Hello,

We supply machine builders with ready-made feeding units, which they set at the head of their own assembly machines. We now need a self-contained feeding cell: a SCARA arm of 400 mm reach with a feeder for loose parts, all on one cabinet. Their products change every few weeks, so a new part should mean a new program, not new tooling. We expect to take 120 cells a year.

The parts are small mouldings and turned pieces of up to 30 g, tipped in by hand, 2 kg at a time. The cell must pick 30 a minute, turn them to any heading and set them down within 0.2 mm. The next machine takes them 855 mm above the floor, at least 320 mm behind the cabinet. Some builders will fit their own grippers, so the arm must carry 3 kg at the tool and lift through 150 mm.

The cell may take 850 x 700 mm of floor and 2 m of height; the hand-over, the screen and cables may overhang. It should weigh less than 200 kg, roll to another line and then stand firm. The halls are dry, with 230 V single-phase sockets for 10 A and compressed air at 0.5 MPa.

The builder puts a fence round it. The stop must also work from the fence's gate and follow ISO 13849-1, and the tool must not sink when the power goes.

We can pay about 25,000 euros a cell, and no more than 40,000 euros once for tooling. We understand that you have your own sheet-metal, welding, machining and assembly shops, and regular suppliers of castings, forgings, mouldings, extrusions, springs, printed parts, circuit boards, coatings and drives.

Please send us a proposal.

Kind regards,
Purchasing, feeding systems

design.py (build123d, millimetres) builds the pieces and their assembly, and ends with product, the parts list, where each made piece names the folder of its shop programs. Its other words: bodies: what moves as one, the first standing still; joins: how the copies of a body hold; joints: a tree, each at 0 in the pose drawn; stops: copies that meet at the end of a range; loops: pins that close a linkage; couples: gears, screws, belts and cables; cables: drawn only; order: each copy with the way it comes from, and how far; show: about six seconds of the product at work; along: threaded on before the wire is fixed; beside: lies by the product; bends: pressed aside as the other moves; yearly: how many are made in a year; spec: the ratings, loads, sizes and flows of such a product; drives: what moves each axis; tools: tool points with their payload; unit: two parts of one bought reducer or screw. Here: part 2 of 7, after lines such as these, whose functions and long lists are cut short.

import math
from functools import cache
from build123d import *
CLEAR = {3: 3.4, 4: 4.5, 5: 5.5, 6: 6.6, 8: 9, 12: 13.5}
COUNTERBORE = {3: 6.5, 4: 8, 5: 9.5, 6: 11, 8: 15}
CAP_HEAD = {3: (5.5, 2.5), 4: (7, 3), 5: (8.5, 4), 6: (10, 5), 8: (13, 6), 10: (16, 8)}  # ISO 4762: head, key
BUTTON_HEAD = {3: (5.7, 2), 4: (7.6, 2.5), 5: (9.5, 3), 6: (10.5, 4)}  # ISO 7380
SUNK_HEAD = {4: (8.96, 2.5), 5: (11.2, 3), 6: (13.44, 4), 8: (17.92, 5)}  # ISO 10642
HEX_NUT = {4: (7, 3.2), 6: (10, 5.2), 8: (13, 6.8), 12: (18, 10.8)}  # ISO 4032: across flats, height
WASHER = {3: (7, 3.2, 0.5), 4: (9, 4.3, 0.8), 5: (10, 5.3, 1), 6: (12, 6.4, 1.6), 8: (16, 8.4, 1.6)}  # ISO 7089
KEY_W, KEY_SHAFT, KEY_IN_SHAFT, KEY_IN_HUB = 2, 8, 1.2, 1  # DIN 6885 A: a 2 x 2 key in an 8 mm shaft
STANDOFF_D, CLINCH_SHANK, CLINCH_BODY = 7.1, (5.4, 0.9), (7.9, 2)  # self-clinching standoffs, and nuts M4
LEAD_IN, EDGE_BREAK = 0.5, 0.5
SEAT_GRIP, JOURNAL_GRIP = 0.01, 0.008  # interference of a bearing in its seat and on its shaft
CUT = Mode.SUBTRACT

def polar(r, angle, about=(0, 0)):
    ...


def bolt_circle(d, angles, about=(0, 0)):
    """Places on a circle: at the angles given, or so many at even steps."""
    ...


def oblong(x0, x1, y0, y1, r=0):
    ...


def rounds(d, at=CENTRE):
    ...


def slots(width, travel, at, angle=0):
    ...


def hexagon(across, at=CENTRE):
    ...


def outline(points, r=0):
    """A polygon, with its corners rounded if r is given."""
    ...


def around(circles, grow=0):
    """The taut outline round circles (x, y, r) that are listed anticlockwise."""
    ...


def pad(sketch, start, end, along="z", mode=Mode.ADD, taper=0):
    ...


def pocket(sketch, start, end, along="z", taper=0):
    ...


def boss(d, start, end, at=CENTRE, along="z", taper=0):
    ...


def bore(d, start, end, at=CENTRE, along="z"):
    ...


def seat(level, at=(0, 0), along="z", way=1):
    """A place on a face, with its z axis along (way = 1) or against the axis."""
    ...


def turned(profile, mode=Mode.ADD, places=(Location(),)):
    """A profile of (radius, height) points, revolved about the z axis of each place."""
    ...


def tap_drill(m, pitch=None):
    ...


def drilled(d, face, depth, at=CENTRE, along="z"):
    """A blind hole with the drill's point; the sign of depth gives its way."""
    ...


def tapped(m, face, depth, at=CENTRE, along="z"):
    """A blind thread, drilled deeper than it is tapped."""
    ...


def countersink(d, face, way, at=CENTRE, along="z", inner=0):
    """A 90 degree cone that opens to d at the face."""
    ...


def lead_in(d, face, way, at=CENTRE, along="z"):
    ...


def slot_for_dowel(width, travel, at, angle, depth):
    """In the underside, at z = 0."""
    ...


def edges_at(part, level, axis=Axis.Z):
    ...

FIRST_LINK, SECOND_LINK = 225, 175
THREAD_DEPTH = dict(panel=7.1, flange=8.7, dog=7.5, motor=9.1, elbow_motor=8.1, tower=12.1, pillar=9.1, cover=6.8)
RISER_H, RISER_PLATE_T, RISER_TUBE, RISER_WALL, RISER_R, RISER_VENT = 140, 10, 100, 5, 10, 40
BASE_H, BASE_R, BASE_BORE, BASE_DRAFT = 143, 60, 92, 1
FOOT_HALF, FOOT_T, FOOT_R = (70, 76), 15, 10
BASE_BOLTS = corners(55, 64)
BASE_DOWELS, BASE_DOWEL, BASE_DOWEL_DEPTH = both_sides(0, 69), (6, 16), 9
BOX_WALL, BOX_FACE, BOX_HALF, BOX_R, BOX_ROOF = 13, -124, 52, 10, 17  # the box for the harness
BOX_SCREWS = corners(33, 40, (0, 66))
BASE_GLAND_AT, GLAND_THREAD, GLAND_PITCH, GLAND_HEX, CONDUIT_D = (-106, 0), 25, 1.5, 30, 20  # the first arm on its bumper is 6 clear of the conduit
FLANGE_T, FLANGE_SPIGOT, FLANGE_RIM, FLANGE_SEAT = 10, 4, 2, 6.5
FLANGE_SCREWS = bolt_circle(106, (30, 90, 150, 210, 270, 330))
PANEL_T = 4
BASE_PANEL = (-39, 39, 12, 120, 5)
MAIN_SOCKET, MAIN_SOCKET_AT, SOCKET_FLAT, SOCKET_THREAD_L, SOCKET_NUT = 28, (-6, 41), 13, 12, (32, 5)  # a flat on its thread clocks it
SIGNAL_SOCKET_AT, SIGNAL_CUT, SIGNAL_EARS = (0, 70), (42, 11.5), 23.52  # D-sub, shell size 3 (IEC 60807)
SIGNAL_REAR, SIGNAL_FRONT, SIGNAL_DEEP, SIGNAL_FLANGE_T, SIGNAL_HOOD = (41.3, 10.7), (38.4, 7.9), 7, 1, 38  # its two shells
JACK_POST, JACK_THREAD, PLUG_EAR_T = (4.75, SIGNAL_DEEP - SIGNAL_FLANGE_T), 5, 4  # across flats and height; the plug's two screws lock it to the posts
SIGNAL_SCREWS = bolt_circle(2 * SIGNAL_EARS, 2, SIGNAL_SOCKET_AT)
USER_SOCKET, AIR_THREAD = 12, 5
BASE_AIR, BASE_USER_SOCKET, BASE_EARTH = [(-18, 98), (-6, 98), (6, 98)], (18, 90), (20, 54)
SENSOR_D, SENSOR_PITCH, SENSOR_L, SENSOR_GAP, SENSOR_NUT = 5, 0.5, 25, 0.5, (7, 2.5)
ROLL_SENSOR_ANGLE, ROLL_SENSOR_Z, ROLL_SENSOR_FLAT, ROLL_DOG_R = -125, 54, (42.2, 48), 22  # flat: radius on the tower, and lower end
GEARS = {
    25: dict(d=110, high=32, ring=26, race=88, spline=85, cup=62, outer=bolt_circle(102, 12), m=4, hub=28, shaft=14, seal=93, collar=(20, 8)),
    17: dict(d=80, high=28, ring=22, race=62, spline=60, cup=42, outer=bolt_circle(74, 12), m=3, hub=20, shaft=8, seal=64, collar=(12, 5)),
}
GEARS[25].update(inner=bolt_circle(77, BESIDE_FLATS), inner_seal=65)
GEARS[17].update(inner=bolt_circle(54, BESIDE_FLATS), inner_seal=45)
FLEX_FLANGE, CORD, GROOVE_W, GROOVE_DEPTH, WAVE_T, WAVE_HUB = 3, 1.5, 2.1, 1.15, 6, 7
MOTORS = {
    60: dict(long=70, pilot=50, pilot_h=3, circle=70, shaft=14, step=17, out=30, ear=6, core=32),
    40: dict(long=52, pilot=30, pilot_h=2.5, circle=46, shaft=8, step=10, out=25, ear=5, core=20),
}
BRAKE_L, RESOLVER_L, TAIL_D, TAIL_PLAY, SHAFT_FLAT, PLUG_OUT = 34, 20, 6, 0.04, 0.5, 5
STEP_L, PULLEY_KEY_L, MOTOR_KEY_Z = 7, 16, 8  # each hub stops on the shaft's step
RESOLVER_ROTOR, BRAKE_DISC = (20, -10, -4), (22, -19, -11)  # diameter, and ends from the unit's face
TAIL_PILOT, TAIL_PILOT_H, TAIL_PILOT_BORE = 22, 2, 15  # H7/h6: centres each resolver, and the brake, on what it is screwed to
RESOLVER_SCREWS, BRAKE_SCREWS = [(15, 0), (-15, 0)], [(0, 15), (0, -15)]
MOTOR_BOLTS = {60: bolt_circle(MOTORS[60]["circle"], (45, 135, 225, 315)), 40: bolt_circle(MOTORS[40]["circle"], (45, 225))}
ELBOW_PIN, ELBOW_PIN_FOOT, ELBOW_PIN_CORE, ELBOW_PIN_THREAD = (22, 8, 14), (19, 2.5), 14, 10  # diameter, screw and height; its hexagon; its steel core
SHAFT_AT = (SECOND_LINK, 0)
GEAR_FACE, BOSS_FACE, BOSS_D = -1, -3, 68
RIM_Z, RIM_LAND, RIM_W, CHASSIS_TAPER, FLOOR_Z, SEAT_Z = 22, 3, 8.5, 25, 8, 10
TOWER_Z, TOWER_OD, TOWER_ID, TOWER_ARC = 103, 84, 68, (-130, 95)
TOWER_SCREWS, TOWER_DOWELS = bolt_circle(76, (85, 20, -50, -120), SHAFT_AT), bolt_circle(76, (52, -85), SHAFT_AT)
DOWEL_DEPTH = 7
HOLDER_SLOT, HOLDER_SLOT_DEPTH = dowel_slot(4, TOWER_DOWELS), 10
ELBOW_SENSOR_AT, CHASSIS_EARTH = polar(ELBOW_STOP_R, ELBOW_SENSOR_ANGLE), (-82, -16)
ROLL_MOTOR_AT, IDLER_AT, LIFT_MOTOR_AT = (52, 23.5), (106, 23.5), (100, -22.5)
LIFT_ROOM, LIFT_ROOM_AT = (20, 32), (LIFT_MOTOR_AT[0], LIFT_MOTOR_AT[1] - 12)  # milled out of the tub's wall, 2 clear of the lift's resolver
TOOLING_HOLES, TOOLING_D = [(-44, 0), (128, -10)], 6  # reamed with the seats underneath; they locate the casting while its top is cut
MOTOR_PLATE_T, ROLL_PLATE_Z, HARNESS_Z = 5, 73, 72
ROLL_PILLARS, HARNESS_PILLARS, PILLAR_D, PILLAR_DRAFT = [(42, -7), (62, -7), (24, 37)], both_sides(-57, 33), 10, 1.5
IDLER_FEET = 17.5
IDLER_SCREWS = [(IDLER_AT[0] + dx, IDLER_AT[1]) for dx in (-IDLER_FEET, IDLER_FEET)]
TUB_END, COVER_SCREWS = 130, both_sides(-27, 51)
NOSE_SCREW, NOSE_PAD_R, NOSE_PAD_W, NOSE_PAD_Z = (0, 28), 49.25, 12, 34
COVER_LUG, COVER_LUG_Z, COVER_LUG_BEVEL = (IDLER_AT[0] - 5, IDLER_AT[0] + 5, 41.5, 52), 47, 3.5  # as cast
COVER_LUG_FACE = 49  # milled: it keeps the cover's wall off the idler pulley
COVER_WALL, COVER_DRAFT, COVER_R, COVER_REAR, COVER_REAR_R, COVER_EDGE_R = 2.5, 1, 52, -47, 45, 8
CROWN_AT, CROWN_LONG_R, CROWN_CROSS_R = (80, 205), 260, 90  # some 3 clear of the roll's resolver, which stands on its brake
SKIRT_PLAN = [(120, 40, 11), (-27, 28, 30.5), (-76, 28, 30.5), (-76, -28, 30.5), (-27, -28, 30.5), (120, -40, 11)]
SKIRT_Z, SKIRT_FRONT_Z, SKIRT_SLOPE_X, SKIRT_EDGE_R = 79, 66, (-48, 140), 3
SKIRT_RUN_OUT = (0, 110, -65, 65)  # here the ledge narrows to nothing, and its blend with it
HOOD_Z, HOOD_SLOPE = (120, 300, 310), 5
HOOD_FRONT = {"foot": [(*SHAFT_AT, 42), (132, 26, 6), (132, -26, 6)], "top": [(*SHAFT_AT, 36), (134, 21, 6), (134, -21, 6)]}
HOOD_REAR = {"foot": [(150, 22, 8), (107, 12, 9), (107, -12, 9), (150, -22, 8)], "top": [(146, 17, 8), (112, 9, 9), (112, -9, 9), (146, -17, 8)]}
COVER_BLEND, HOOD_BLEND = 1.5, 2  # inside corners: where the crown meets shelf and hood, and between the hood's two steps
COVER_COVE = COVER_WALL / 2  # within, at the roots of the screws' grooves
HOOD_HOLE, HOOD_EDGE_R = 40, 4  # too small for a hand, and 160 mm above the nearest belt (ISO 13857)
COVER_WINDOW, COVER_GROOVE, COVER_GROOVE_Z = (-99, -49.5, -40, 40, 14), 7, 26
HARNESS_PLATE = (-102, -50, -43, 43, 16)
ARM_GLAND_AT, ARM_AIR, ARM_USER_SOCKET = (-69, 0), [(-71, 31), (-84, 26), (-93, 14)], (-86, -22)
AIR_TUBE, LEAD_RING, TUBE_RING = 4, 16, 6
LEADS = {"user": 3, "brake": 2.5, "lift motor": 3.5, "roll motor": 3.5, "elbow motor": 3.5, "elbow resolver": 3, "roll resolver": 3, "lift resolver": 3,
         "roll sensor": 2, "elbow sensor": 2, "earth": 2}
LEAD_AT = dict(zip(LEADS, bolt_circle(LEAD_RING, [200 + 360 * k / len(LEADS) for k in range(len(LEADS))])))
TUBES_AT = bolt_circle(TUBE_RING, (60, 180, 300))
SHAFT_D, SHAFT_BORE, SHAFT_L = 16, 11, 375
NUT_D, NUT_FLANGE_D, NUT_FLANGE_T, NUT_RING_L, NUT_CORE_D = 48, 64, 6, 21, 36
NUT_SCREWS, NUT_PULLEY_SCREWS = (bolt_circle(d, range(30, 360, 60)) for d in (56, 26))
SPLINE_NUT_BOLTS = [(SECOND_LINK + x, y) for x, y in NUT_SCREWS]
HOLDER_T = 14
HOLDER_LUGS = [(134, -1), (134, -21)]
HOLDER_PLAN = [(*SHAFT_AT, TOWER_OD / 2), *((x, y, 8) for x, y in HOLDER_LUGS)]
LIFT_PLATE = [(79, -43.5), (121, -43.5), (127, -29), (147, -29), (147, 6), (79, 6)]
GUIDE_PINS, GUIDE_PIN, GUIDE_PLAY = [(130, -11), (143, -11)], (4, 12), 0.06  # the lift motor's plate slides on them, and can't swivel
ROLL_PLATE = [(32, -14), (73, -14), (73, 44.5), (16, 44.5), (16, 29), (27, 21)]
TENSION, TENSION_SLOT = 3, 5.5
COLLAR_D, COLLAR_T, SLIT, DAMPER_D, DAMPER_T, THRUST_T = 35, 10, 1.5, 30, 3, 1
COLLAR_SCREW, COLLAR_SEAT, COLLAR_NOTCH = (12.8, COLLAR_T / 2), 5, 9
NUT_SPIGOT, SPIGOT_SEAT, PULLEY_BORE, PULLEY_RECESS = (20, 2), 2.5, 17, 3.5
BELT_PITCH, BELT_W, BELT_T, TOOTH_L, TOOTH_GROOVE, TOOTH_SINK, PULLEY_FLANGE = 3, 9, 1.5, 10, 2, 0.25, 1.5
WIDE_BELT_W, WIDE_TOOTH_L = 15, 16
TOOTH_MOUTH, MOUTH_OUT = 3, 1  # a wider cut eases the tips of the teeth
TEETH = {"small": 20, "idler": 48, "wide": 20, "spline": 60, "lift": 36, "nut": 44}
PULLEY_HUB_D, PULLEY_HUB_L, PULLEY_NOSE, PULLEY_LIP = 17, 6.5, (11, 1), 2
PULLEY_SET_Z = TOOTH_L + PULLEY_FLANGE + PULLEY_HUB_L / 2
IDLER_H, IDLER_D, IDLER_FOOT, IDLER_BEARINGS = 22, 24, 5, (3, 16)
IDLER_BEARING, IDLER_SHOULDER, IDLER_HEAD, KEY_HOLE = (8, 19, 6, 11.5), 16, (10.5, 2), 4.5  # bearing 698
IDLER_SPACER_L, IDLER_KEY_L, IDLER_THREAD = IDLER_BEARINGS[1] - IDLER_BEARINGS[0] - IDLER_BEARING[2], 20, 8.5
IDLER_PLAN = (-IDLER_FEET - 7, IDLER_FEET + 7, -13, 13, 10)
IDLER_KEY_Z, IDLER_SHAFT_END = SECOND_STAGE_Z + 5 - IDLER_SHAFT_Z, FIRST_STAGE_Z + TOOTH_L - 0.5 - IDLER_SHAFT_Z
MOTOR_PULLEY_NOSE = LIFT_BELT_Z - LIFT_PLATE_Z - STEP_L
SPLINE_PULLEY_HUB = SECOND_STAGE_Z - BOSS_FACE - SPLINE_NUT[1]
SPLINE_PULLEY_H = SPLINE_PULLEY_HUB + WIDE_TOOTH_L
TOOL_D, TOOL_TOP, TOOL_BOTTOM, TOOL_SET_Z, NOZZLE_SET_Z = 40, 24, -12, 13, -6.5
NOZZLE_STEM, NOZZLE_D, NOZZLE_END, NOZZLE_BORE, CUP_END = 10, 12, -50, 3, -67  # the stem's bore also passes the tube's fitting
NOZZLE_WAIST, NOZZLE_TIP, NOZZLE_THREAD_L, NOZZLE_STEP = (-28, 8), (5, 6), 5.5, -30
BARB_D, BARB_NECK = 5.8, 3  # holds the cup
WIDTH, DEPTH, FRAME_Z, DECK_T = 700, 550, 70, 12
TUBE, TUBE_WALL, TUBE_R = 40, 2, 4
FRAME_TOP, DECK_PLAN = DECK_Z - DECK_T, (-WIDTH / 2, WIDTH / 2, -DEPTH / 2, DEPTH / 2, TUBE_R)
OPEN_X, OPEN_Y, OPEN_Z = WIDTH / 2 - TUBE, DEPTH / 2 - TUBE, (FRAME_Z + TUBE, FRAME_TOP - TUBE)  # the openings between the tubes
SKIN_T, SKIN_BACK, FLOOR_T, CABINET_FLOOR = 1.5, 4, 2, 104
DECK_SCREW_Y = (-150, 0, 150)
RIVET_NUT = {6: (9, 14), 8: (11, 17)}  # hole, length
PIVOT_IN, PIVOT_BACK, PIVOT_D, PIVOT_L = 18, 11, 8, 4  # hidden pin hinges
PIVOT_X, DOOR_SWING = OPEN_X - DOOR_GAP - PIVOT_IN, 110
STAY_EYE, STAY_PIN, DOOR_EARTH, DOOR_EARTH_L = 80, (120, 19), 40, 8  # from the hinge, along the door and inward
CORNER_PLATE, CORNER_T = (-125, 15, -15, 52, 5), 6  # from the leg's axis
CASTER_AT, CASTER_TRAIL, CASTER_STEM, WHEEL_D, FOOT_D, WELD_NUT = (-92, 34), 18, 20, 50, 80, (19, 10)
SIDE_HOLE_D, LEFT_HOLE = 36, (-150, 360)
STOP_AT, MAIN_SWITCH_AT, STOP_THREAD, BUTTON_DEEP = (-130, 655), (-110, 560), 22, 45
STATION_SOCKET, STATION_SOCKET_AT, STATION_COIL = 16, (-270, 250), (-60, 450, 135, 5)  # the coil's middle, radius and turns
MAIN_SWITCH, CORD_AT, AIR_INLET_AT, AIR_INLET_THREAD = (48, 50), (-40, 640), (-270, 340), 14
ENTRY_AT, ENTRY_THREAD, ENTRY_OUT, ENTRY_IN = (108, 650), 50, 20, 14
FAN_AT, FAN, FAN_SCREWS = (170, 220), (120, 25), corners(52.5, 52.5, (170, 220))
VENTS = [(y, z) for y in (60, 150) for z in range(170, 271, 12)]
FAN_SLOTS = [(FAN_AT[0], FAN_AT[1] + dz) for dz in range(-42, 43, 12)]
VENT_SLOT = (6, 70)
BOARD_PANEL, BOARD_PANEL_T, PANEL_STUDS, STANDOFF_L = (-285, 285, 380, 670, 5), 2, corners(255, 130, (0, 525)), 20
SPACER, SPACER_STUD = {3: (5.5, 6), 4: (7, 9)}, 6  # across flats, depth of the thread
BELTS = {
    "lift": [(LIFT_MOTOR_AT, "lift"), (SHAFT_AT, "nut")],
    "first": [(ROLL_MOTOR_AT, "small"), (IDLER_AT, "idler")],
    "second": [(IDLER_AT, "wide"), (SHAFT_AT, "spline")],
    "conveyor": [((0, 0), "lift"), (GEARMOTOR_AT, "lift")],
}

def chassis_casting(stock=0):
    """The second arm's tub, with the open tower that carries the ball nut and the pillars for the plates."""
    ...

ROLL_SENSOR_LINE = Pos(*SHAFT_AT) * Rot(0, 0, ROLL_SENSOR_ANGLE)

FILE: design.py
@cache
def make_chassis():
    with BuildPart() as p:
        add(chassis_casting())
        bore(MOTORS[40]["pilot"], BOSS_FACE, SEAT_Z)
        bore(NUT_D, BOSS_FACE, SEAT_Z, [SHAFT_AT])
        bore(GEARS[17]["spline"], BOSS_FACE, GEAR_FACE)
        lead_in(GEARS[17]["spline"], BOSS_FACE, 1)
        lead_in(NUT_D, BOSS_FACE, 1, [SHAFT_AT])
        bore(CLEAR[3], GEAR_FACE, SEAT_Z, GEARS[17]["inner"])
        tapped(4, SEAT_Z, -THREAD_DEPTH["elbow_motor"], MOTOR_BOLTS[40])
        bore(4, BOSS_FACE, SEAT_Z, SPLINE_NUT_BOLTS + IDLER_SCREWS)
        tapped(4, TOWER_Z, -THREAD_DEPTH["tower"], TOWER_SCREWS)
        drilled(4, TOWER_Z, -DOWEL_DEPTH, TOWER_DOWELS)
        tapped(4, ROLL_PLATE_Z, -THREAD_DEPTH["pillar"], ROLL_PILLARS)
        tapped(4, HARNESS_Z, -THREAD_DEPTH["pillar"], HARNESS_PILLARS)
        tapped(3, RIM_Z, -THREAD_DEPTH["cover"], COVER_SCREWS)
        pocket(rounds(2 * COVER_R, [SHAFT_AT]) - rounds(2 * NOSE_PAD_R, [SHAFT_AT]), RIM_Z, NOSE_PAD_Z)
        tapped(3, SECOND_LINK + NOSE_PAD_R, -THREAD_DEPTH["cover"], [NOSE_SCREW], "x")
        pocket(oblong(*COVER_LUG[:2], COVER_LUG_FACE, COVER_LUG[3]), RIM_Z, COVER_LUG_Z)
        bore(SENSOR_D, 0, FLOOR_Z, [ELBOW_SENSOR_AT])
        bore(4, 0, FLOOR_Z, [CHASSIS_EARTH])
        bore(TOOLING_D, 0, FLOOR_Z, TOOLING_HOLES)
        pocket(slots(*LIFT_ROOM, [LIFT_ROOM_AT]), SEAT_Z, RIM_Z)
        flat, foot = ROLL_SENSOR_FLAT
        pocket(ROLL_SENSOR_LINE * oblong(flat, flat + 3, -15, 15), foot, TOWER_Z)
        turned([(0, TOWER_ID / 2 - 3), (SENSOR_D / 2, TOWER_ID / 2 - 3), (SENSOR_D / 2, flat), (0, flat)], CUT, [ROLL_SENSOR_LINE * seat(0, (0, ROLL_SENSOR_Z), "x")])
    return p.part


def blended(first, second, r):
    """Two of the cover's bodies as one, with the corner between them rounded down to the skirt's ledge."""
    with BuildPart() as p:
        add(first)
        add(second)
        fillet([e for e in p.edges(Select.NEW) if e.bounding_box().min.Z > RIM_Z + 1], r)
    return p.part


def cover_body(inset=0):
    """The cover as a solid, or the room inside it."""
    floor = RIM_Z - bool(inset)
    side, (rear, front) = COVER_R - COVER_REAR_R, SKIRT_SLOPE_X
    with BuildPart() as crown:
        ring = CROWN_LONG_R - CROWN_CROSS_R
        with BuildSketch(Plane.YZ.offset(CROWN_AT[0])) as section:
            with Locations((0, CROWN_AT[1] - CROWN_CROSS_R)):
                Circle(CROWN_CROSS_R - inset)
            with Locations((0, CROWN_AT[1] - CROWN_CROSS_R)):
                Rectangle(2 * (CROWN_CROSS_R - inset), ring - 10, align=(Align.CENTER, Align.MAX))
        pivot = Axis((CROWN_AT[0], 0, CROWN_AT[1] - CROWN_LONG_R), (0, 1, 0))
        revolve(section.sketch.rotate(pivot, -80), pivot, 160)
        pad(around([(*SHAFT_AT, COVER_R), (COVER_REAR + COVER_REAR_R, side, COVER_REAR_R), (COVER_REAR + COVER_REAR_R, -side, COVER_REAR_R)], -inset), floor,
            CROWN_AT[1] + 5, mode=Mode.INTERSECT, taper=COVER_DRAFT)
        fillet([e for e in crown.edges() if e.bounding_box().min.Z > SKIRT_Z], COVER_EDGE_R - inset)
    with BuildPart() as skirt:
        pad(around(SKIRT_PLAN, -inset), floor, SKIRT_Z - inset, taper=COVER_DRAFT)
        fillet(edges_at(skirt, SKIRT_Z - inset), SKIRT_EDGE_R - inset)
        pad(oblong(*SKIRT_RUN_OUT), floor, SKIRT_Z - inset)
        pocket(outline([(rear, SKIRT_Z - inset), (front, SKIRT_FRONT_Z - inset), (front, SKIRT_Z + 1), (rear, SKIRT_Z + 1)]), -70, 70, "y")
    with BuildPart() as flanks:  # cut off the ledge once it is blended
        pad(oblong(*SKIRT_RUN_OUT), floor, SKIRT_Z + 5)
        pocket(around(SKIRT_PLAN, -inset), floor, SKIRT_Z + 5, taper=COVER_DRAFT)
        add(crown.part, mode=CUT)
    with BuildPart() as grooves:
        for x, y in COVER_SCREWS:
            pad(slots(COVER_GROOVE + 2 * inset + 2, 14, [(x, y + math.copysign(7, y))], 90), SKIRT_Z + 1, floor if inset else COVER_GROOVE_Z, taper=COVER_DRAFT)
    hoods = []
    for plan, top, tilt in ((HOOD_FRONT, HOOD_Z[1], HOOD_SLOPE), (HOOD_REAR, HOOD_Z[2], 0)):
        with BuildPart() as hood:
            lid = Pos(SECOND_LINK, 0, top - inset) * Rot(0, tilt, 0) * Pos(-SECOND_LINK, 0, 0)
            loft([Pos(0, 0, HOOD_Z[0]) * around(plan["foot"], -inset), lid * around(plan["top"], -inset)], ruled=True)
            fillet(hood.faces().sort_by(Axis.Z)[-1].edges(), HOOD_EDGE_R - inset)
        hoods.append(hood.part)
    with BuildPart() as p:
        lower = blended(crown.part, skirt.part, COVER_BLEND + inset)
        add(blended(lower, blended(*hoods, HOOD_BLEND + inset), COVER_BLEND + inset))
        add(flanks.part, mode=CUT)
        add(grooves.part, mode=CUT)
        if inset:
            fillet([e for e in p.edges(Select.NEW) if e.bounding_box().size.Z > SKIRT_Z / 2], COVER_COVE)
    return p.part


def cover_moulding():
    with BuildPart() as p:
        add(cover_body())
        add(cover_body(COVER_WALL), mode=CUT)
        bore(CLEAR[3], RIM_Z, COVER_GROOVE_Z, COVER_SCREWS)
        pocket(oblong(*COVER_WINDOW), SKIRT_Z - COVER_WALL - 1, SKIRT_Z + 1)
        bore(HOOD_HOLE, HOOD_Z[1] - 6, HOOD_Z[1] + 3, [SHAFT_AT])
    return p.part


@cache
def make_arm_cover():
    with BuildPart() as p:
        add(cover_moulding())
        bore(CLEAR[3], SECOND_LINK + TOWER_OD / 2, SECOND_LINK + COVER_R, [NOSE_SCREW], "x")
    return p.part


# ------------------------------------------------------------------ the arm: riser, flange and plates
@cache
def make_riser_tube():
    with BuildPart() as p:
        half = RISER_TUBE / 2
        pad(oblong(-half, half, -half, half, RISER_R), 0, RISER_H - 2 * RISER_PLATE_T)
        half -= RISER_WALL
        pocket(oblong(-half, half, -half, half, RISER_R - RISER_WALL), 0, RISER_H)
    return p.part


def riser_plate(rear):
    """Tapped for the base's four M8 bolts; the middle hole vents the weldment."""
    with BuildPart() as p:
        pad(oblong(rear, FOOT_HALF[0] + 2, -FOOT_HALF[1] - 2, FOOT_HALF[1] + 2, FOOT_R), 0, RISER_PLATE_T)
        bore(RISER_VENT, 0, RISER_PLATE_T)
        bore(8, 0, RISER_PLATE_T, BASE_BOLTS)
    return p.part


@cache
def make_riser_top():
    with BuildPart() as p:
        add(riser_plate(BOX_FACE))
        bore(BASE_DOWEL[0], 0, RISER_PLATE_T, BASE_DOWELS)
    return p.part


@cache
def make_riser_foot():
    return riser_plate(-FOOT_HALF[0] - 2)


def motor_flange_profile():
    top, spigot, pilot, recess = FLANGE_T + FLANGE_RIM, BASE_BORE / 2 - 0.02, MOTORS[60]["pilot"] / 2, GEARS[25]["spline"] / 2
    outside = [(spigot - LEAD_IN, -FLANGE_SPIGOT), (spigot, LEAD_IN - FLANGE_SPIGOT), (spigot, 0), (BASE_R, 0), (BASE_R, top - LEAD_IN), (BASE_R - LEAD_IN, top)]
    seal = GROOVE_DEPTH - FLANGE_SPIGOT  # an O-ring round the motor's pilot keeps the grease up
    inside = [(recess + LEAD_IN, top), (recess, top - LEAD_IN), (recess, FLANGE_T), (pilot, FLANGE_T), (pilot, seal + 0.3), (pilot + 0.3, seal), (pilot + GROOVE_W, seal),
              (pilot + GROOVE_W, -FLANGE_SPIGOT)]
    return outside, inside


@cache
def make_motor_flange():
    """Lies between the shoulder's motor and its gear, and centres both on the base."""
    with BuildPart() as p:
        turned(sum(motor_flange_profile(), []))
        bore(CLEAR[5], 0, FLANGE_T, FLANGE_SCREWS)
        bore(COUNTERBORE[5], FLANGE_SEAT, FLANGE_T + FLANGE_RIM, FLANGE_SCREWS)
        bore(CLEAR[4], -FLANGE_SPIGOT, FLANGE_T, GEARS[25]["inner"])
        tapped(4, -FLANGE_SPIGOT, THREAD_DEPTH["motor"], MOTOR_BOLTS[60])
    return p.part


def with_flat(d, flat, at=(0, 0)):
    """A circle with one flat, so far from its centre toward +x."""
    return Pos(*at) * (rounds(d) - oblong(flat, d, -d, d))


def signal_outline(size, grow=0):
    x, y = size[0] / 2 + grow, size[1] / 2 + grow
    return oblong(-x, x, -y, y, 2)


@cache
def make_base_panel():
    with BuildPart() as p:
        pad(oblong(*BASE_PANEL), 0, PANEL_T)
        pocket(with_flat(MAIN_SOCKET + 0.4, SOCKET_FLAT + 0.2, MAIN_SOCKET_AT), 0, PANEL_T)
        pocket(Pos(*SIGNAL_SOCKET_AT) * signal_outline(SIGNAL_CUT), 0, PANEL_T)
        for d, at in ((CLEAR[4], BOX_SCREWS), (3, SIGNAL_SCREWS), (USER_SOCKET, [BASE_USER_SOCKET]), (AIR_THREAD, BASE_AIR), (4, [BASE_EARTH])):
            bore(d, 0, PANEL_T, at)
    return p.part


@cache
def make_harness_plate():
    with BuildPart() as p:
        pad(oblong(*HARNESS_PLATE), 0, PANEL_T)
        for d, at in ((CLEAR[4], HARNESS_PILLARS), (GLAND_THREAD, [ARM_GLAND_AT]), (USER_SOCKET, [ARM_USER_SOCKET]), (AIR_THREAD, ARM_AIR)):
            bore(d, 0, PANEL_T, at)
    return p.part


def motor_bolts_at(centre):
    return [(centre[0] + x, centre[1] + y) for x, y in MOTOR_BOLTS[40]]


def motor_plate(plan, motor, screws):
    """Carries a 40 mm motor; the slots tension its belt."""
    with BuildPart() as p:
        pad(outline(plan, 4), 0, MOTOR_PLATE_T)
        bore(MOTORS[40]["pilot"] + 0.3, 0, MOTOR_PLATE_T, [motor])
        bore(4, 0, MOTOR_PLATE_T, motor_bolts_at(motor))
        pocket(slots(TENSION_SLOT, TENSION, screws), 0, MOTOR_PLATE_T)
    return p.part


GUIDE_SLOT = (GUIDE_PIN[0] + GUIDE_PLAY, 2 * math.dist(*GUIDE_PINS) + TENSION)  # about the second pin, so that it is open at the plate's end


@cache
def make_lift_motor_plate():
    with BuildPart() as p:
        add(motor_plate(LIFT_PLATE, LIFT_MOTOR_AT, HOLDER_LUGS))
        pocket(slots(*GUIDE_SLOT, GUIDE_PINS[1:]), 0, MOTOR_PLATE_T)
    return p.part


@cache
def make_roll_motor_plate():
    return motor_plate(ROLL_PLATE, ROLL_MOTOR_AT, ROLL_PILLARS)


@cache
def make_nut_holder():
    """Closes the tower; two dowels, in a hole and a slot, keep the ball nut in line with the spline nut."""
    with BuildPart() as p:
        pad(around(HOLDER_PLAN), 0, HOLDER_T)
        bore(NUT_D, 0, HOLDER_T, [SHAFT_AT])
        lead_in(NUT_D, 0, 1, [SHAFT_AT])
        bore(CLEAR[4], 0, HOLDER_T, TOWER_SCREWS)
        bore(4, 0, HOLDER_T, TOWER_DOWELS[:1] + SPLINE_NUT_BOLTS + HOLDER_LUGS)
        slot_for_dowel(*HOLDER_SLOT, HOLDER_SLOT_DEPTH)
        drilled(GUIDE_PIN[0], HOLDER_T, -DOWEL_DEPTH, GUIDE_PINS)
    return p.part


# ------------------------------------------------------------------ the arm: belt drives
def tip_d(teeth):
    """Outside diameter of a pulley."""
    return round(teeth * BELT_PITCH / math.pi - 0.76, 2)


def grooves(teeth):
    """The two round cuts that make each groove: diameter and places."""
    return [(d, bolt_circle(tip_d(teeth) + 2 * out, teeth)) for d, out in ((TOOTH_GROOVE, -TOOTH_SINK), (TOOTH_MOUTH, MOUTH_OUT))]


def pulley_profile(kind):
    """Outside of a pulley from its lower end up, and where its teeth begin. A narrow belt's pulleys have one flange each, on opposite sides;
    the wide belt runs between the idler's flange and the idler pulley."""
    r, hub, lip, nose, c = tip_d(TEETH[kind]) / 2, PULLEY_HUB_D / 2, tip_d(TEETH[kind]) / 2 + PULLEY_LIP, PULLEY_NOSE[0] / 2, 0.3
    flange_top = TOOTH_L + PULLEY_FLANGE
    hub_top = flange_top + PULLEY_HUB_L
    flanged = [(r, 0), (r, TOOTH_L), (lip, TOOTH_L), (lip, flange_top), (hub, flange_top)]
    if kind == "small":
        return [*flanged, (hub, hub_top), (nose, hub_top), (nose, hub_top + PULLEY_NOSE[1])], 0
    if kind == "lift":
        return [(nose, -MOTOR_PULLEY_NOSE), (nose, 0), *flanged, (hub, hub_top - c), (hub - c, hub_top)], 0
    if kind in ("idler", "nut"):
        return [(lip, 0), (lip, PULLEY_FLANGE), (r, PULLEY_FLANGE), (r, flange_top)], PULLEY_FLANGE
    if kind == "wide":
        return [(r, 0), (r, WIDE_TOOTH_L)], 0
    z = SPLINE_PULLEY_HUB
    return [(NUT_CORE_D / 2, 0), (NUT_CORE_D / 2, z), (r, z), (r, SPLINE_PULLEY_H)], z


def tooth_length(kind):
    return WIDE_TOOTH_L if kind in ("wide", "spline") else TOOTH_L


def pulley(kind):
    outside, first = pulley_profile(kind)
    bottom, top = outside[0][1], outside[-1][1]
    with BuildPart() as p:
        turned([(0, bottom), *outside, (0, top)])
        for d, at in grooves(TEETH[kind]):
            bore(d, first, first + tooth_length(kind), at)
        if kind in ("nut", "spline"):
            bore(PULLEY_BORE, 0, top)
            bore(NUT_SPIGOT[0], 0, SPIGOT_SEAT)
            bore(CLEAR[3], 0, top, NUT_PULLEY_SCREWS)
            bore(COUNTERBORE[3], top - PULLEY_RECESS, top, NUT_PULLEY_SCREWS)
        else:
            bore(KEY_SHAFT, bottom, top)
            pocket(oblong(0, KEY_SHAFT / 2 + KEY_IN_HUB, -KEY_W / 2, KEY_W / 2), bottom, top)
        if kind in ("small", "lift"):
            bore(3, 0, PULLEY_HUB_D / 2, [(0, PULLEY_SET_Z)], "y")
        if kind == "idler":
            bore(KEY_HOLE, 0, top, bolt_circle(2 * IDLER_FEET, 6))
        if kind == "spline":
            tapped(5, top, -THREAD_DEPTH["dog"], [ROLL_DOG])
    return p.part


ROLL_DOG = polar(ROLL_DOG_R, ROLL_SENSOR_ANGLE)


@cache
def make_small_pulley():
    return pulley("small")


@cache
def make_motor_pulley():
    return pulley("lift")


@cache
def make_idler_pulley():
    return pulley("idler")


@cache
def make_wide_pulley():
    return pulley("wide")


@cache
def make_spline_pulley():
    return pulley("spline")


@cache
def make_nut_pulley():
    return pulley("nut")


def band(wheels, width, thick):
    with BuildPart() as p:
        pad(around(wheels, thick), 0, width)
        pocket(around(wheels), 0, width)
    return p.part


def belt_wheels(name):
    return [(*at, tip_d(TEETH[kind]) / 2) for at, kind in BELTS[name]]


def belt_width(name):
    return WIDE_BELT_W if name == "second" else BELT_W


def belt_name(name):
    length = around(belt_wheels(name), 0.38).wire().length
    return f"timing belt GT3 {round(length / BELT_PITCH) * BELT_PITCH}-3MGT-{belt_width(name)}"


@cache
def make_belt(name):
    """The back of a timing belt; its teeth lie in the pulleys' grooves"""
    return band(belt_wheels(name), belt_width(name), BELT_T)


@cache
def make_idler_housing():
    with BuildPart() as p:
        pad(oblong(*IDLER_PLAN), 0, IDLER_FOOT)
        boss(IDLER_D, IDLER_FOOT, IDLER_H)
        bore(IDLER_SHOULDER, 0, IDLER_H)
        bore(IDLER_BEARING[1] - SEAT_GRIP, IDLER_BEARINGS[0], IDLER_H)
        lead_in(IDLER_BEARING[1], IDLER_H, -1)
        pocket(slots(CLEAR[4], TENSION, bolt_circle(2 * IDLER_FEET, 2)), 0, IDLER_FOOT)
    return p.part


SPACER_RING, SLEEVE_RING = (IDLER_BEARING[1] - 0.1, IDLER_SHOULDER), (IDLER_HEAD[0], IDLER_BEARING[0] + 0.2)


@cache
def make_idler_spacer():
    """Between the bearings' outer rings."""
    return make_ring(*SPACER_RING, IDLER_SPACER_L)


@cache
def make_idler_sleeve():
    """Between the bearings' inner rings."""
    return make_ring(*SLEEVE_RING, IDLER_SPACER_L)


def idler_flange_profile():
    nose, lip, low = PULLEY_NOSE[0] / 2, tip_d(TEETH["wide"]) / 2 + PULLEY_LIP, PULLEY_NOSE[1]
    return [(nose, 0), (nose, low), (lip, low), (lip, low + PULLEY_FLANGE)]


@cache
def make_idler_flange():
    """Stands on the upper bearing's inner ring, under the wide pulley."""
    profile = idler_flange_profile()
    with BuildPart() as p:
        turned([(0, 0), *profile, (0, profile[-1][1])])
        bore(KEY_SHAFT, 0, profile[-1][1])
    return p.part


KEY_FLOOR = KEY_SHAFT / 2 - KEY_IN_SHAFT


def key_outline(start, long):
    return slots(KEY_W, long - KEY_W, [(0, start + long / 2)], 90)


def keyway(start, long):
    """In the +x side of an 8 mm shaft."""
    pocket(key_outline(start, long), KEY_FLOOR, KEY_SHAFT, "x")

def shaft_flats(d, start, end):
    """Two flats at right angles, for set screws."""
    pocket(oblong(d / 2 - SHAFT_FLAT, d, -d, d), start, end)
    pocket(oblong(-d, d, d / 2 - SHAFT_FLAT, d), start, end)


def idler_shaft_profile():
    r, head, top = IDLER_BEARING[0] / 2, IDLER_HEAD, IDLER_SHAFT_END
    seat_end = IDLER_H - IDLER_BEARINGS[0]
    return [(head[0] / 2, -head[1]), (head[0] / 2, 0), (r + JOURNAL_GRIP / 2, 0), (r + JOURNAL_GRIP / 2, seat_end), (r - 0.01, seat_end + 1),
            (r - 0.01, top - LEAD_IN), (r - LEAD_IN, top)]


@cache
def make_idler_shaft():
    """z = 0 is the shoulder under the lower bearing."""
    profile = idler_shaft_profile()
    with BuildPart() as p:
        turned([(0, profile[0][1]), *profile, (0, profile[-1][1])])
        keyway(IDLER_KEY_Z, IDLER_KEY_L)
        tapped(4, IDLER_SHAFT_END, -IDLER_THREAD)
    return p.part


# ------------------------------------------------------------------ the arm: collars and tool
def ring_profile(d, bore_d, z0, z1, c=LEAD_IN):
    """Outside and inside of a ring with broken edges."""
    r, b = d / 2, bore_d / 2
    return [(r - c, z0), (r, z0 + c), (r, z1 - c), (r - c, z1)], [(b + c, z1), (b, z1 - c), (b, z0 + c), (b + c, z0)]


@cache
def make_stop_collar():
    with BuildPart() as p:
        turned(sum(ring_profile(COLLAR_D, SHAFT_D, 0, COLLAR_T), []))
        pocket(oblong(0, COLLAR_D, -SLIT / 2, SLIT / 2), 0, COLLAR_T)
        pocket(oblong(COLLAR_NOTCH, COLLAR_D, COLLAR_SEAT, COLLAR_D), 0, COLLAR_T)
        bore(CLEAR[4], 0, COLLAR_SEAT, [COLLAR_SCREW], "y")
        bore(4, -COLLAR_D, 0, [COLLAR_SCREW], "y")
    return p.part


def tool_holder_profile():
    outside, _ = ring_profile(TOOL_D, 0, TOOL_BOTTOM, TOOL_TOP, 1)
    shaft, stem = SHAFT_D / 2, NOZZLE_STEM / 2
    return outside, [(shaft + LEAD_IN, TOOL_TOP), (shaft, TOOL_TOP - LEAD_IN), (shaft, 0), (stem, 0), (stem, TOOL_BOTTOM)]


@cache
def make_tool_holder():
    """Its bore takes the 16 mm tool shaft."""
    with BuildPart() as p:
        turned(sum(tool_holder_profile(), []))
        for along in "xy":
            bore(5, 0, TOOL_D / 2, [(0, TOOL_SET_Z)], along)
        bore(4, 0, TOOL_D / 2, [(0, NOZZLE_SET_Z)], "y")
    return p.part


def nozzle_profile():
    tip, waist, stem = NOZZLE_TIP[0] / 2, NOZZLE_WAIST[1] / 2, NOZZLE_STEM / 2 - 0.02
    end, neck = NOZZLE_END - NOZZLE_TIP[1], NOZZLE_END - BARB_NECK
    return [(tip - 0.2, end), (BARB_D / 2, neck - 0.5), (BARB_D / 2, neck), (tip, neck), (tip, NOZZLE_END), (waist, NOZZLE_END), (NOZZLE_D / 2, NOZZLE_WAIST[0]),
            (NOZZLE_D / 2, TOOL_BOTTOM), (stem, TOOL_BOTTOM), (stem, -0.3), (stem - 0.3, 0)]


@cache
def make_nozzle():
    """M5 at the top for the tube's fitting, a barbed 5 mm stem for the cup."""
    profile = nozzle_profile()
    with BuildPart() as p:
        turned([(0, profile[0][1]), *profile, (0, 0)])
        bore(NOZZLE_BORE, profile[0][1], 0)
        drilled(tap_drill(AIR_THREAD), 0, NOZZLE_STEP)
        tapped(AIR_THREAD, 0, -NOZZLE_THREAD_L)
    return p.part


# ------------------------------------------------------------------ the arm: bought units
def seal_groove(bore_d, face, way):
    pocket(rounds(bore_d + CORD + GROOVE_W) - rounds(bore_d + CORD - GROOVE_W), face, face + way * GROOVE_DEPTH)


@cache
def make_flexspline(size):
    g = GEARS[size]
    cup, race, top = g["cup"] / 2, g["race"] / 2, g["high"] - 1
    with BuildPart() as p:
        turned([(race, 0), (g["d"] / 2 - 0.02, 0), (g["d"] / 2 - 0.02, FLEX_FLANGE), (race, FLEX_FLANGE), (race, 1.4), (cup, 1.4), (cup, top), (cup - 0.7, top),
                (cup - 0.7, 0.6), (race, 0.6)])
        bore(CLEAR[g["m"]], 0, FLEX_FLANGE, g["outer"])
        seal_groove(g["seal"], 0, 1)
    return p.part


def roller_track(g, gap):
    race, middle = g["race"] / 2 - gap, (FLEX_FLANGE + g["ring"]) / 2
    return [(race, middle - 2.5), (race + 2.5, middle), (race, middle + 2.5)]


@cache
def make_cross_roller_ring(size):
    """Outer ring of the gear's output bearing."""
    g = GEARS[size]
    with BuildPart() as p:
        turned([(g["race"] / 2, FLEX_FLANGE), *roller_track(g, 0), (g["race"] / 2, g["ring"]), (g["d"] / 2 - 0.02, g["ring"]), (g["d"] / 2 - 0.02, FLEX_FLANGE)])
        if size == 25:
            bore(4, FLEX_FLANGE, FLEX_FLANGE + 12, g["outer"])
        else:
            bore(CLEAR[3], FLEX_FLANGE, g["ring"], g["outer"])
    return p.part


@cache
def make_circular_spline(size):
    """The rigid toothed ring, in one with the bearing's inner ring."""
    g = GEARS[size]
    cup, race, pilot, teeth = g["cup"] / 2, g["race"] / 2 - 0.05, g["spline"] / 2 - 0.02, g["high"] - WAVE_T - 3
    with BuildPart() as p:
        turned([(cup + 1.5, FLEX_FLANGE), (race, FLEX_FLANGE), *roller_track(g, 0.05), (race, g["ring"]), (pilot, g["ring"]), (pilot, g["high"]),
                (cup + 0.1, g["high"]), (cup + 0.1, teeth), (cup + 1.5, teeth)])
        bore(g["m"], g["high"], g["high"] - 13, g["inner"])
        seal_groove(g["inner_seal"], g["high"], -1)
    return p.part


def wave_set_z(size):
    return GEARS[size]["high"] - 1 - WAVE_T - WAVE_HUB / 2


@cache
def make_wave_generator(size):
    """Its collar stops on the motor shaft's step."""
    g = GEARS[size]
    top = g["high"] - 1
    with BuildPart() as p:
        boss(g["cup"] - 1.5, top - WAVE_T, top)
        boss(g["hub"], top - WAVE_T - WAVE_HUB, top - WAVE_T)
        pocket(rounds(g["cup"] - 5) - rounds(g["cup"] - 11), top, top - 1)
        boss(g["collar"][0], top, top + g["collar"][1])
        bore(g["shaft"], 0, top + g["collar"][1])
        for along in "xy":
            bore(g["m"], 0, g["hub"] / 2, [(0, wave_set_z(size))], along)
    return p.part


def motor_body(size, start, end):
    half = size / 2
    pad(oblong(-half, half, -half, half, 4), start, end)
    bore(9.5, start, end, bolt_circle(MOTORS[size]["circle"] + 1, (45, 135, 225, 315)))
    pocket(slots(9.5, 6, bolt_circle(MOTORS[size]["circle"] + 7, (45, 225)), 45) + slots(9.5, 6, bolt_circle(MOTORS[size]["circle"] + 7, (135, 315)), -45), start, end)


def plug(half, middle):
    """The keyed plug on a motor's, brake's or resolver's -x side."""
    pad(oblong(-half - PLUG_OUT, -half, -3.5, 3.5, 1), middle - 6, middle + 6)


def tail_spigot():
    turned([(TAIL_PILOT_BORE / 2, 0), (TAIL_PILOT / 2 - 0.01, 0), (TAIL_PILOT / 2 - 0.01, TAIL_PILOT_H - 0.3), (TAIL_PILOT / 2 - 0.3, TAIL_PILOT_H),
            (TAIL_PILOT_BORE / 2, TAIL_PILOT_H)])


def tail_recess(back):
    """Takes the spigot of the next unit."""
    bore(TAIL_PILOT, back, back + TAIL_PILOT_H + 0.3)
    lead_in(TAIL_PILOT, back, 1)


@cache
def make_stator(size):
    """Case, windings and bearings of a servo motor."""
    m, half = MOTORS[size], size / 2
    with BuildPart() as p:
        motor_body(size, -m["long"], -m["ear"])
        pad(oblong(-half, half, -half, half, 4), -m["ear"], 0)
        boss(m["pilot"] - 0.02, 0, m["pilot_h"])
        plug(half, 10 - m["long"])
        bore(CLEAR[4], -m["ear"], 0, MOTOR_BOLTS[size])
        bore(m["core"] + 1, 10 - m["long"], -10)
        bore(m["shaft"] + 0.05, -m["long"], -10)
        bore(m["step"] + 0.05, -10, m["pilot_h"])
        bore(3, -m["long"], 8 - m["long"], RESOLVER_SCREWS + BRAKE_SCREWS)
        tail_recess(-m["long"])
    return p.part


@cache
def make_rotor(size, keyed=False, braked=False):
    """A keyway for a pulley, or flats for a wave generator; the flat on its tail turns the resolver and the brake's disc."""
    m = MOTORS[size]
    with BuildPart() as p:
        boss(m["shaft"], -m["long"], m["out"])
        boss(m["step"], -10.05, STEP_L)
        boss(m["core"], 10.05 - m["long"], -10.05)
        pad(with_flat(TAIL_D, TAIL_D / 2 - SHAFT_FLAT), -m["long"] - BRAKE_L * braked - RESOLVER_L + 6, -m["long"])
        if keyed:
            keyway(MOTOR_KEY_Z, PULLEY_KEY_L)
        else:
            shaft_flats(m["shaft"], STEP_L, m["out"])
    return p.part


@cache
def make_tail_rotor(d, start, end):
    """The turning part of a resolver or brake: a slip fit on the motor's tail and its flat, held by retaining compound."""
    with BuildPart() as p:
        boss(d, start, end)
        pocket(with_flat(TAIL_D + TAIL_PLAY, (TAIL_D + TAIL_PLAY) / 2 - SHAFT_FLAT), start, end)
    return p.part


def room_for(d, start, end):
    bore(d + 0.6, start - 0.3, end + 0.3)


@cache
def make_resolver():
    with BuildPart() as p:
        motor_body(40, -RESOLVER_L, 0)
        plug(20, -RESOLVER_L / 2)
        tail_spigot()
        bore(TAIL_D + 0.4, 5 - RESOLVER_L, 0)
        room_for(*RESOLVER_ROTOR)
        bore(CLEAR[3], -RESOLVER_L, 0, RESOLVER_SCREWS)
        bore(COUNTERBORE[3], -RESOLVER_L, -14, RESOLVER_SCREWS)
    return p.part


@cache
def make_brake():
    with BuildPart() as p:
        motor_body(40, -BRAKE_L, 0)
        plug(20, -BRAKE_L / 2)
        tail_spigot()
        tail_recess(-BRAKE_L)
        bore(TAIL_D + 0.4, -BRAKE_L, 0)
        room_for(*BRAKE_DISC)
        bore(CLEAR[3], -BRAKE_L, 0, BRAKE_SCREWS)
        bore(COUNTERBORE[3], -BRAKE_L, -24, BRAKE_SCREWS)
        bore(3, -BRAKE_L, 8 - BRAKE_L, RESOLVER_SCREWS)
    return p.part


SPLINE_TRACKS = bolt_circle(SHAFT_D + 1.4, (45, 135, 225, 315))


@cache
def make_shaft():
    with BuildPart() as p:
        turned(sum(ring_profile(SHAFT_D - 0.02, SHAFT_BORE, 0, SHAFT_L), []))
        bore(3, 0, SHAFT_L, SPLINE_TRACKS)
        shaft_flats(SHAFT_D, TOOL_SET_Z - 6, TOOL_SET_Z + 6)
    return p.part


def nut_track(gap):
    r = NUT_CORE_D / 2 + gap
    return [(r, 0), (r + 2, 2), (r + 2, 8), (r, 10)]


@cache
def make_nut_bearing():
    """Flanged outer ring of the angular-contact bearing round each nut."""
    with BuildPart() as p:
        r, top = NUT_CORE_D / 2 + 0.05, NUT_RING_L - NUT_FLANGE_T
        turned([(r, -NUT_FLANGE_T), *nut_track(0.05), (r, top), (NUT_D / 2 - 0.01, top), (NUT_D / 2 - 0.01, 0), (NUT_FLANGE_D / 2, 0), (NUT_FLANGE_D / 2, -NUT_FLANGE_T)])
        bore(CLEAR[4], -NUT_FLANGE_T, 0, NUT_SCREWS)
    return p.part


@cache
def make_nut(ends, splined):
    r, spigot = NUT_CORE_D / 2, NUT_SPIGOT[0] / 2 - 0.02
    with BuildPart() as p:
        turned([(0, ends[0]), (r - 2, ends[0]), (r - 2, -NUT_FLANGE_T), (r, -NUT_FLANGE_T), *nut_track(0), (r, ends[1]), (spigot, ends[1]),
                (spigot, ends[1] + NUT_SPIGOT[1]), (0, ends[1] + NUT_SPIGOT[1])])
        pocket(rounds(SHAFT_D + 0.04) - rounds(2.94, SPLINE_TRACKS) if splined else rounds(SHAFT_D + 0.04), ends[0], ends[1] + NUT_SPIGOT[1])
        bore(3, ends[1], ends[1] - 8, NUT_PULLEY_SCREWS)
    return p.part


@cache
def make_ring(d, bore_d, high):
    """Washers, dampers and spacers."""
    with BuildPart() as p:
        boss(d, 0, high)
        bore(bore_d, 0, high)
    return p.part


@cache
def make_bearing_ring(bearing, outer):
    bore_d, d, wide, split = bearing
    return make_ring(d, split + 0.1, wide) if outer else make_ring(split, bore_d, wide)


@cache
def make_o_ring(bore_d):
    with BuildPart() as p:
        Torus((bore_d + CORD) / 2, CORD / 2)
    return p.part


@cache
def make_key(long):
    """As it lies in its shaft."""
    with BuildPart() as p:
        pad(key_outline(0, long), KEY_FLOOR, KEY_FLOOR + KEY_W, "x")
    return p.part


@cache
def make_bumper(d, m, bush):
    """The screw clamps its steel bush; the urethane reaches up round the screw's head."""
    with BuildPart() as p:
        boss(d, 0, bush + m)
        bore(m + 0.2, 0, bush)
        bore(CAP_HEAD[m][0] + 0.3, bush, bush + m)
    return p.part


@cache
def make_stop_pin():
    """A steel core with a flat top, in a urethane sleeve; a spanner holds its foot."""
    d, m, high = ELBOW_PIN
    with BuildPart() as p:
        pad(hexagon(ELBOW_PIN_FOOT[0]), 0, ELBOW_PIN_FOOT[1])
        boss(d, ELBOW_PIN_FOOT[1], high - 1)
        boss(ELBOW_PIN_CORE, high - 1, high)
        bore(m, 0, ELBOW_PIN_THREAD)
    return p.part


@cache
def make_sensor():
    """Its face lies on z = 0 and looks along -z."""
    with BuildPart() as p:
        boss(SENSOR_D, 0, SENSOR_L)
    return p.part


def gland(hexagon_h, nut, top):
    """It takes the conduit's end; its split insert closes round the leads, whose plugs pass before."""
    neck, r = GLAND_HEX / 2 - 1, GLAND_HEX / 2 + 0.5
    with BuildPart() as p:
        boss(GLAND_THREAD, -9, 0)
        pad(hexagon(GLAND_HEX), 0, hexagon_h)
        turned([(0, hexagon_h), (neck, hexagon_h), (neck, nut[0] - 1), (r, nut[0]), (r, nut[1]), (CONDUIT_D / 2 + 2, top), (0, top)])
        bore(CONDUIT_D + 0.5, -2, top)
        bore(AIR_TUBE, -9, 0, TUBES_AT)
        for name, d in LEADS.items():
            bore(d, -9, 0, [LEAD_AT[name]])
    return p.part


@cache
def make_conduit_gland():
    return gland(5, (8, 16), 19)


@cache
def make_swivel_gland():
    """The taller gland on the second arm, in which the conduit turns."""
    return gland(7, (11, 26), 33)


def socket_head(m):
    pad(hexagon(m + 3), 0, 3)
    turned([(0, 3), (m / 2, 3), (m / 2, 5), (m / 2 + 1.5, 5), (m / 2 + 1.5, m - 1), (m / 2 - 1, m + 2), (0, m + 2)])


@cache
def make_main_socket():
    """The motors' connector, with its plug on."""
    with BuildPart() as p:
        pad(with_flat(MAIN_SOCKET, SOCKET_FLAT), -SOCKET_THREAD_L, 0)
        socket_head(MAIN_SOCKET)
    return p.part


def signal_flange(start, end):
    pad(oblong(-SIGNAL_EARS - 3, SIGNAL_EARS + 3, -6.25, 6.25, 1) - rounds(3.1, bolt_circle(2 * SIGNAL_EARS, 2)), start, end)


@cache
def make_signal_socket():
    """The connector of the resolvers and origin sensors; its crimp contacts come out one by one."""
    with BuildPart() as p:
        pad(signal_outline(SIGNAL_REAR), -SIGNAL_DEEP, 0)
        signal_flange(0, SIGNAL_FLANGE_T)
        pad(signal_outline(SIGNAL_FRONT), SIGNAL_FLANGE_T, SIGNAL_DEEP)
    return p.part


@cache
def make_signal_plug():
    """In the socket's frame: its shroud goes over the socket's front shell, and its ears lie on the jack posts."""
    top = SIGNAL_DEEP + PLUG_EAR_T
    with BuildPart() as p:
        pad(signal_outline(SIGNAL_FRONT, 0.8) - signal_outline(SIGNAL_FRONT, 0.2), SIGNAL_FLANGE_T + 0.5, SIGNAL_DEEP)
        signal_flange(SIGNAL_DEEP, top)
        pad(outline([(-20, top), (20, top), (20, 22), (8, SIGNAL_HOOD), (-8, SIGNAL_HOOD), (-20, 22)]), -7, 7, "y")
    return p.part


@cache
def make_jack_post():
    """Its stud holds the socket's flange on the panel."""
    across, high = JACK_POST
    with BuildPart() as p:
        pad(hexagon(across), 0, high)
        boss(3, -SPACER_STUD, 0)
        bore(3, high - JACK_THREAD, high)
    return p.part


@cache
def make_socket(m):
    """Keyed round connector, with its plug on."""
    with BuildPart() as p:
        boss(m, -9, 0)
        socket_head(m)
    return p.part


@cache
def make_air_fitting(barb=0):
    """Push-in fitting, M5 for a 4 mm tube; those in the panels have a barb behind for the arm's own tubes."""
    with BuildPart() as p:
        boss(AIR_THREAD, -4, 0)
        boss(3, -4 - barb, 0)
        pad(hexagon(8), 0, 4)
        turned([(0, 4), (4, 4), (4, 12), (3, 12), (3, 13), (4.5, 13), (4.5, 14.5), (0, 14.5)])
        bore(2, -4 - barb, 4)
        bore(4, 4, 14.5)
    return p.part


@cache
def make_suction_cup():
    stem, end = [(r - 0.1, z) for r, z in nozzle_profile()[:5]], NOZZLE_END - NOZZLE_TIP[1]
    with BuildPart() as p:
        turned([(4.5, NOZZLE_END), (4.5, end), (5.5, end - 2.5), (3, end - 6), (4, CUP_END), (3.2, CUP_END), (1.5, end - 6), (1.5, end), *stem])
    return p.part


@cache
def make_screw(standard):
    """Screws, nuts, washers, pins and standoffs by their standard's name."""
    kind, size = standard.split()
    m, _, length = size.lstrip("M").partition("x")
    m, length = int(m), float(length or 0)
    with BuildPart() as p:
        if kind in ("ISO4762", "ISO7380", "ISO10642", "ISO4026"):
            tip = min(0.12 * m, 0.6)
            shank = [(0, -length), (m / 2 - tip, -length), (m / 2, tip - length)]
            if kind == "ISO4762":
                (d, key), top = CAP_HEAD[m], m
                turned([*shank, (m / 2, 0), (d / 2, 0), (d / 2, 0.9 * m), (d / 2 - 0.09 * m, m), (0, m)])
            elif kind == "ISO7380":
                (d, key), top = BUTTON_HEAD[m], 0.55 * m
                turned([*shank, (m / 2, 0), (d / 2, 0), (d / 2, 0.15 * top), (0.45 * d, 0.4 * top), (0.34 * d, 0.75 * top), (0.2 * d, top), (0, top)])
            elif kind == "ISO10642":
                (d, key), top = SUNK_HEAD[m], 0
                turned([*shank, (m / 2, (m - d) / 2), (d / 2, 0), (0, 0)])
            else:
                key, top = m / 2, 0
                turned([*shank, (m / 2, 0), (0, 0)])
            pocket(hexagon(key), top, top - 0.45 * m)
        elif kind == "ISO4032":
            across, high = HEX_NUT[m]
            pad(hexagon(across), 0, high)
            bore(m, 0, high)
        elif kind in ("ISO7089", "NYLON"):
            add(make_ring(*WASHER[m]))
        elif kind == "CLINCH":
            add(make_ring(CLINCH_BODY[0], m, CLINCH_BODY[1]))
            pad(rounds(CLINCH_SHANK[0]) - rounds(m), 0, -CLINCH_SHANK[1])
        elif kind == "ISO2338":
            turned([(0, 0), *ring_profile(m, 0, 0, length, 0.1 * m)[0], (0, length)])
        else:
            add(make_ring(STANDOFF_D, m, length))
    return p.part


# ------------------------------------------------------------------ cabinet
def frame_tube(length):
    """Along x, about its middle."""
    with BuildPart() as p:
        half = TUBE / 2
        pad(oblong(-half, half, -half, half, TUBE_R), -length / 2, length / 2, "x")
        half -= TUBE_WALL
        pocket(oblong(-half, half, -half, half, TUBE_R - TUBE_WALL), -length / 2, length / 2, "x")
    return p.part


@cache
def make_leg():
    return frame_tube(FRAME_TOP - FRAME_Z)


@cache
def make_rear_rail():
    return frame_tube(2 * OPEN_X)


@cache
def make_side_rail():
    return frame_tube(2 * OPEN_Y)


PIVOT_HOLES = [(side * PIVOT_X, PIVOT_BACK - TUBE / 2) for side in (-1, 1)]
STAY_HOLES = [(side * (PIVOT_X - STAY_PIN[0]), PIVOT_BACK + STAY_PIN[1] - TUBE / 2) for side in (-1, 1)]


@cache
def make_door_rail():
    with BuildPart() as p:
        add(frame_tube(2 * OPEN_X))
        bore(RIVET_NUT[6][0], 0, TUBE / 2, PIVOT_HOLES)
    return p.part


@cache
def make_door_sill():
    with BuildPart() as p:
        add(make_door_rail())
        bore(RIVET_NUT[6][0], 0, TUBE / 2, STAY_HOLES)
    return p.part


@cache
def make_deck_rail():
    with BuildPart() as p:
        add(frame_tube(2 * OPEN_Y))
        at = [(y, 0) for y in DECK_SCREW_Y]
        bore(RIVET_NUT[8][0], 0, TUBE / 2, at)
        countersink(RIVET_NUT[8][0] + 2, TUBE / 2, -1, at)
    return p.part


@cache
def make_corner_plate():
    """Welded under a corner; two weld nuts on it take the levelling foot and the caster."""
    with BuildPart() as p:
        pad(oblong(*CORNER_PLATE), 0, CORNER_T)
        bore(CLEAR[12], 0, CORNER_T, [(0, 0), CASTER_AT])
    return p.part


def skin(half):
    pad(oblong(-half, half, *OPEN_Z), 0, SKIN_T)


@cache
def make_left_sheet():
    with BuildPart() as p:
        skin(OPEN_Y)
        bore(SIDE_HOLE_D, 0, SKIN_T, [LEFT_HOLE])
    return p.part


@cache
def make_right_sheet():
    """Air comes in by the slots"""
    with BuildPart() as p:
        skin(OPEN_Y)
        for d, at in ((ENTRY_THREAD + 0.5, [ENTRY_AT]), (STOP_THREAD + 0.5, [STOP_AT, MAIN_SWITCH_AT]), (16.5, [CORD_AT])):
            bore(d, 0, SKIN_T, at)
        pocket(slots(*VENT_SLOT, VENTS), 0, SKIN_T)
    return p.part


@cache
def make_rear_sheet():
    with BuildPart() as p:
        skin(OPEN_X)
        pocket(slots(*VENT_SLOT, FAN_SLOTS), 0, SKIN_T)
        bore(CLEAR[4], 0, SKIN_T, FAN_SCREWS)
        bore(STANDOFF_D, 0, SKIN_T, PANEL_STUDS)
        bore(AIR_INLET_THREAD + 0.5, 0, SKIN_T, [AIR_INLET_AT])
        bore(STATION_SOCKET + 0.5, 0, SKIN_T, [STATION_SOCKET_AT])
    return p.part
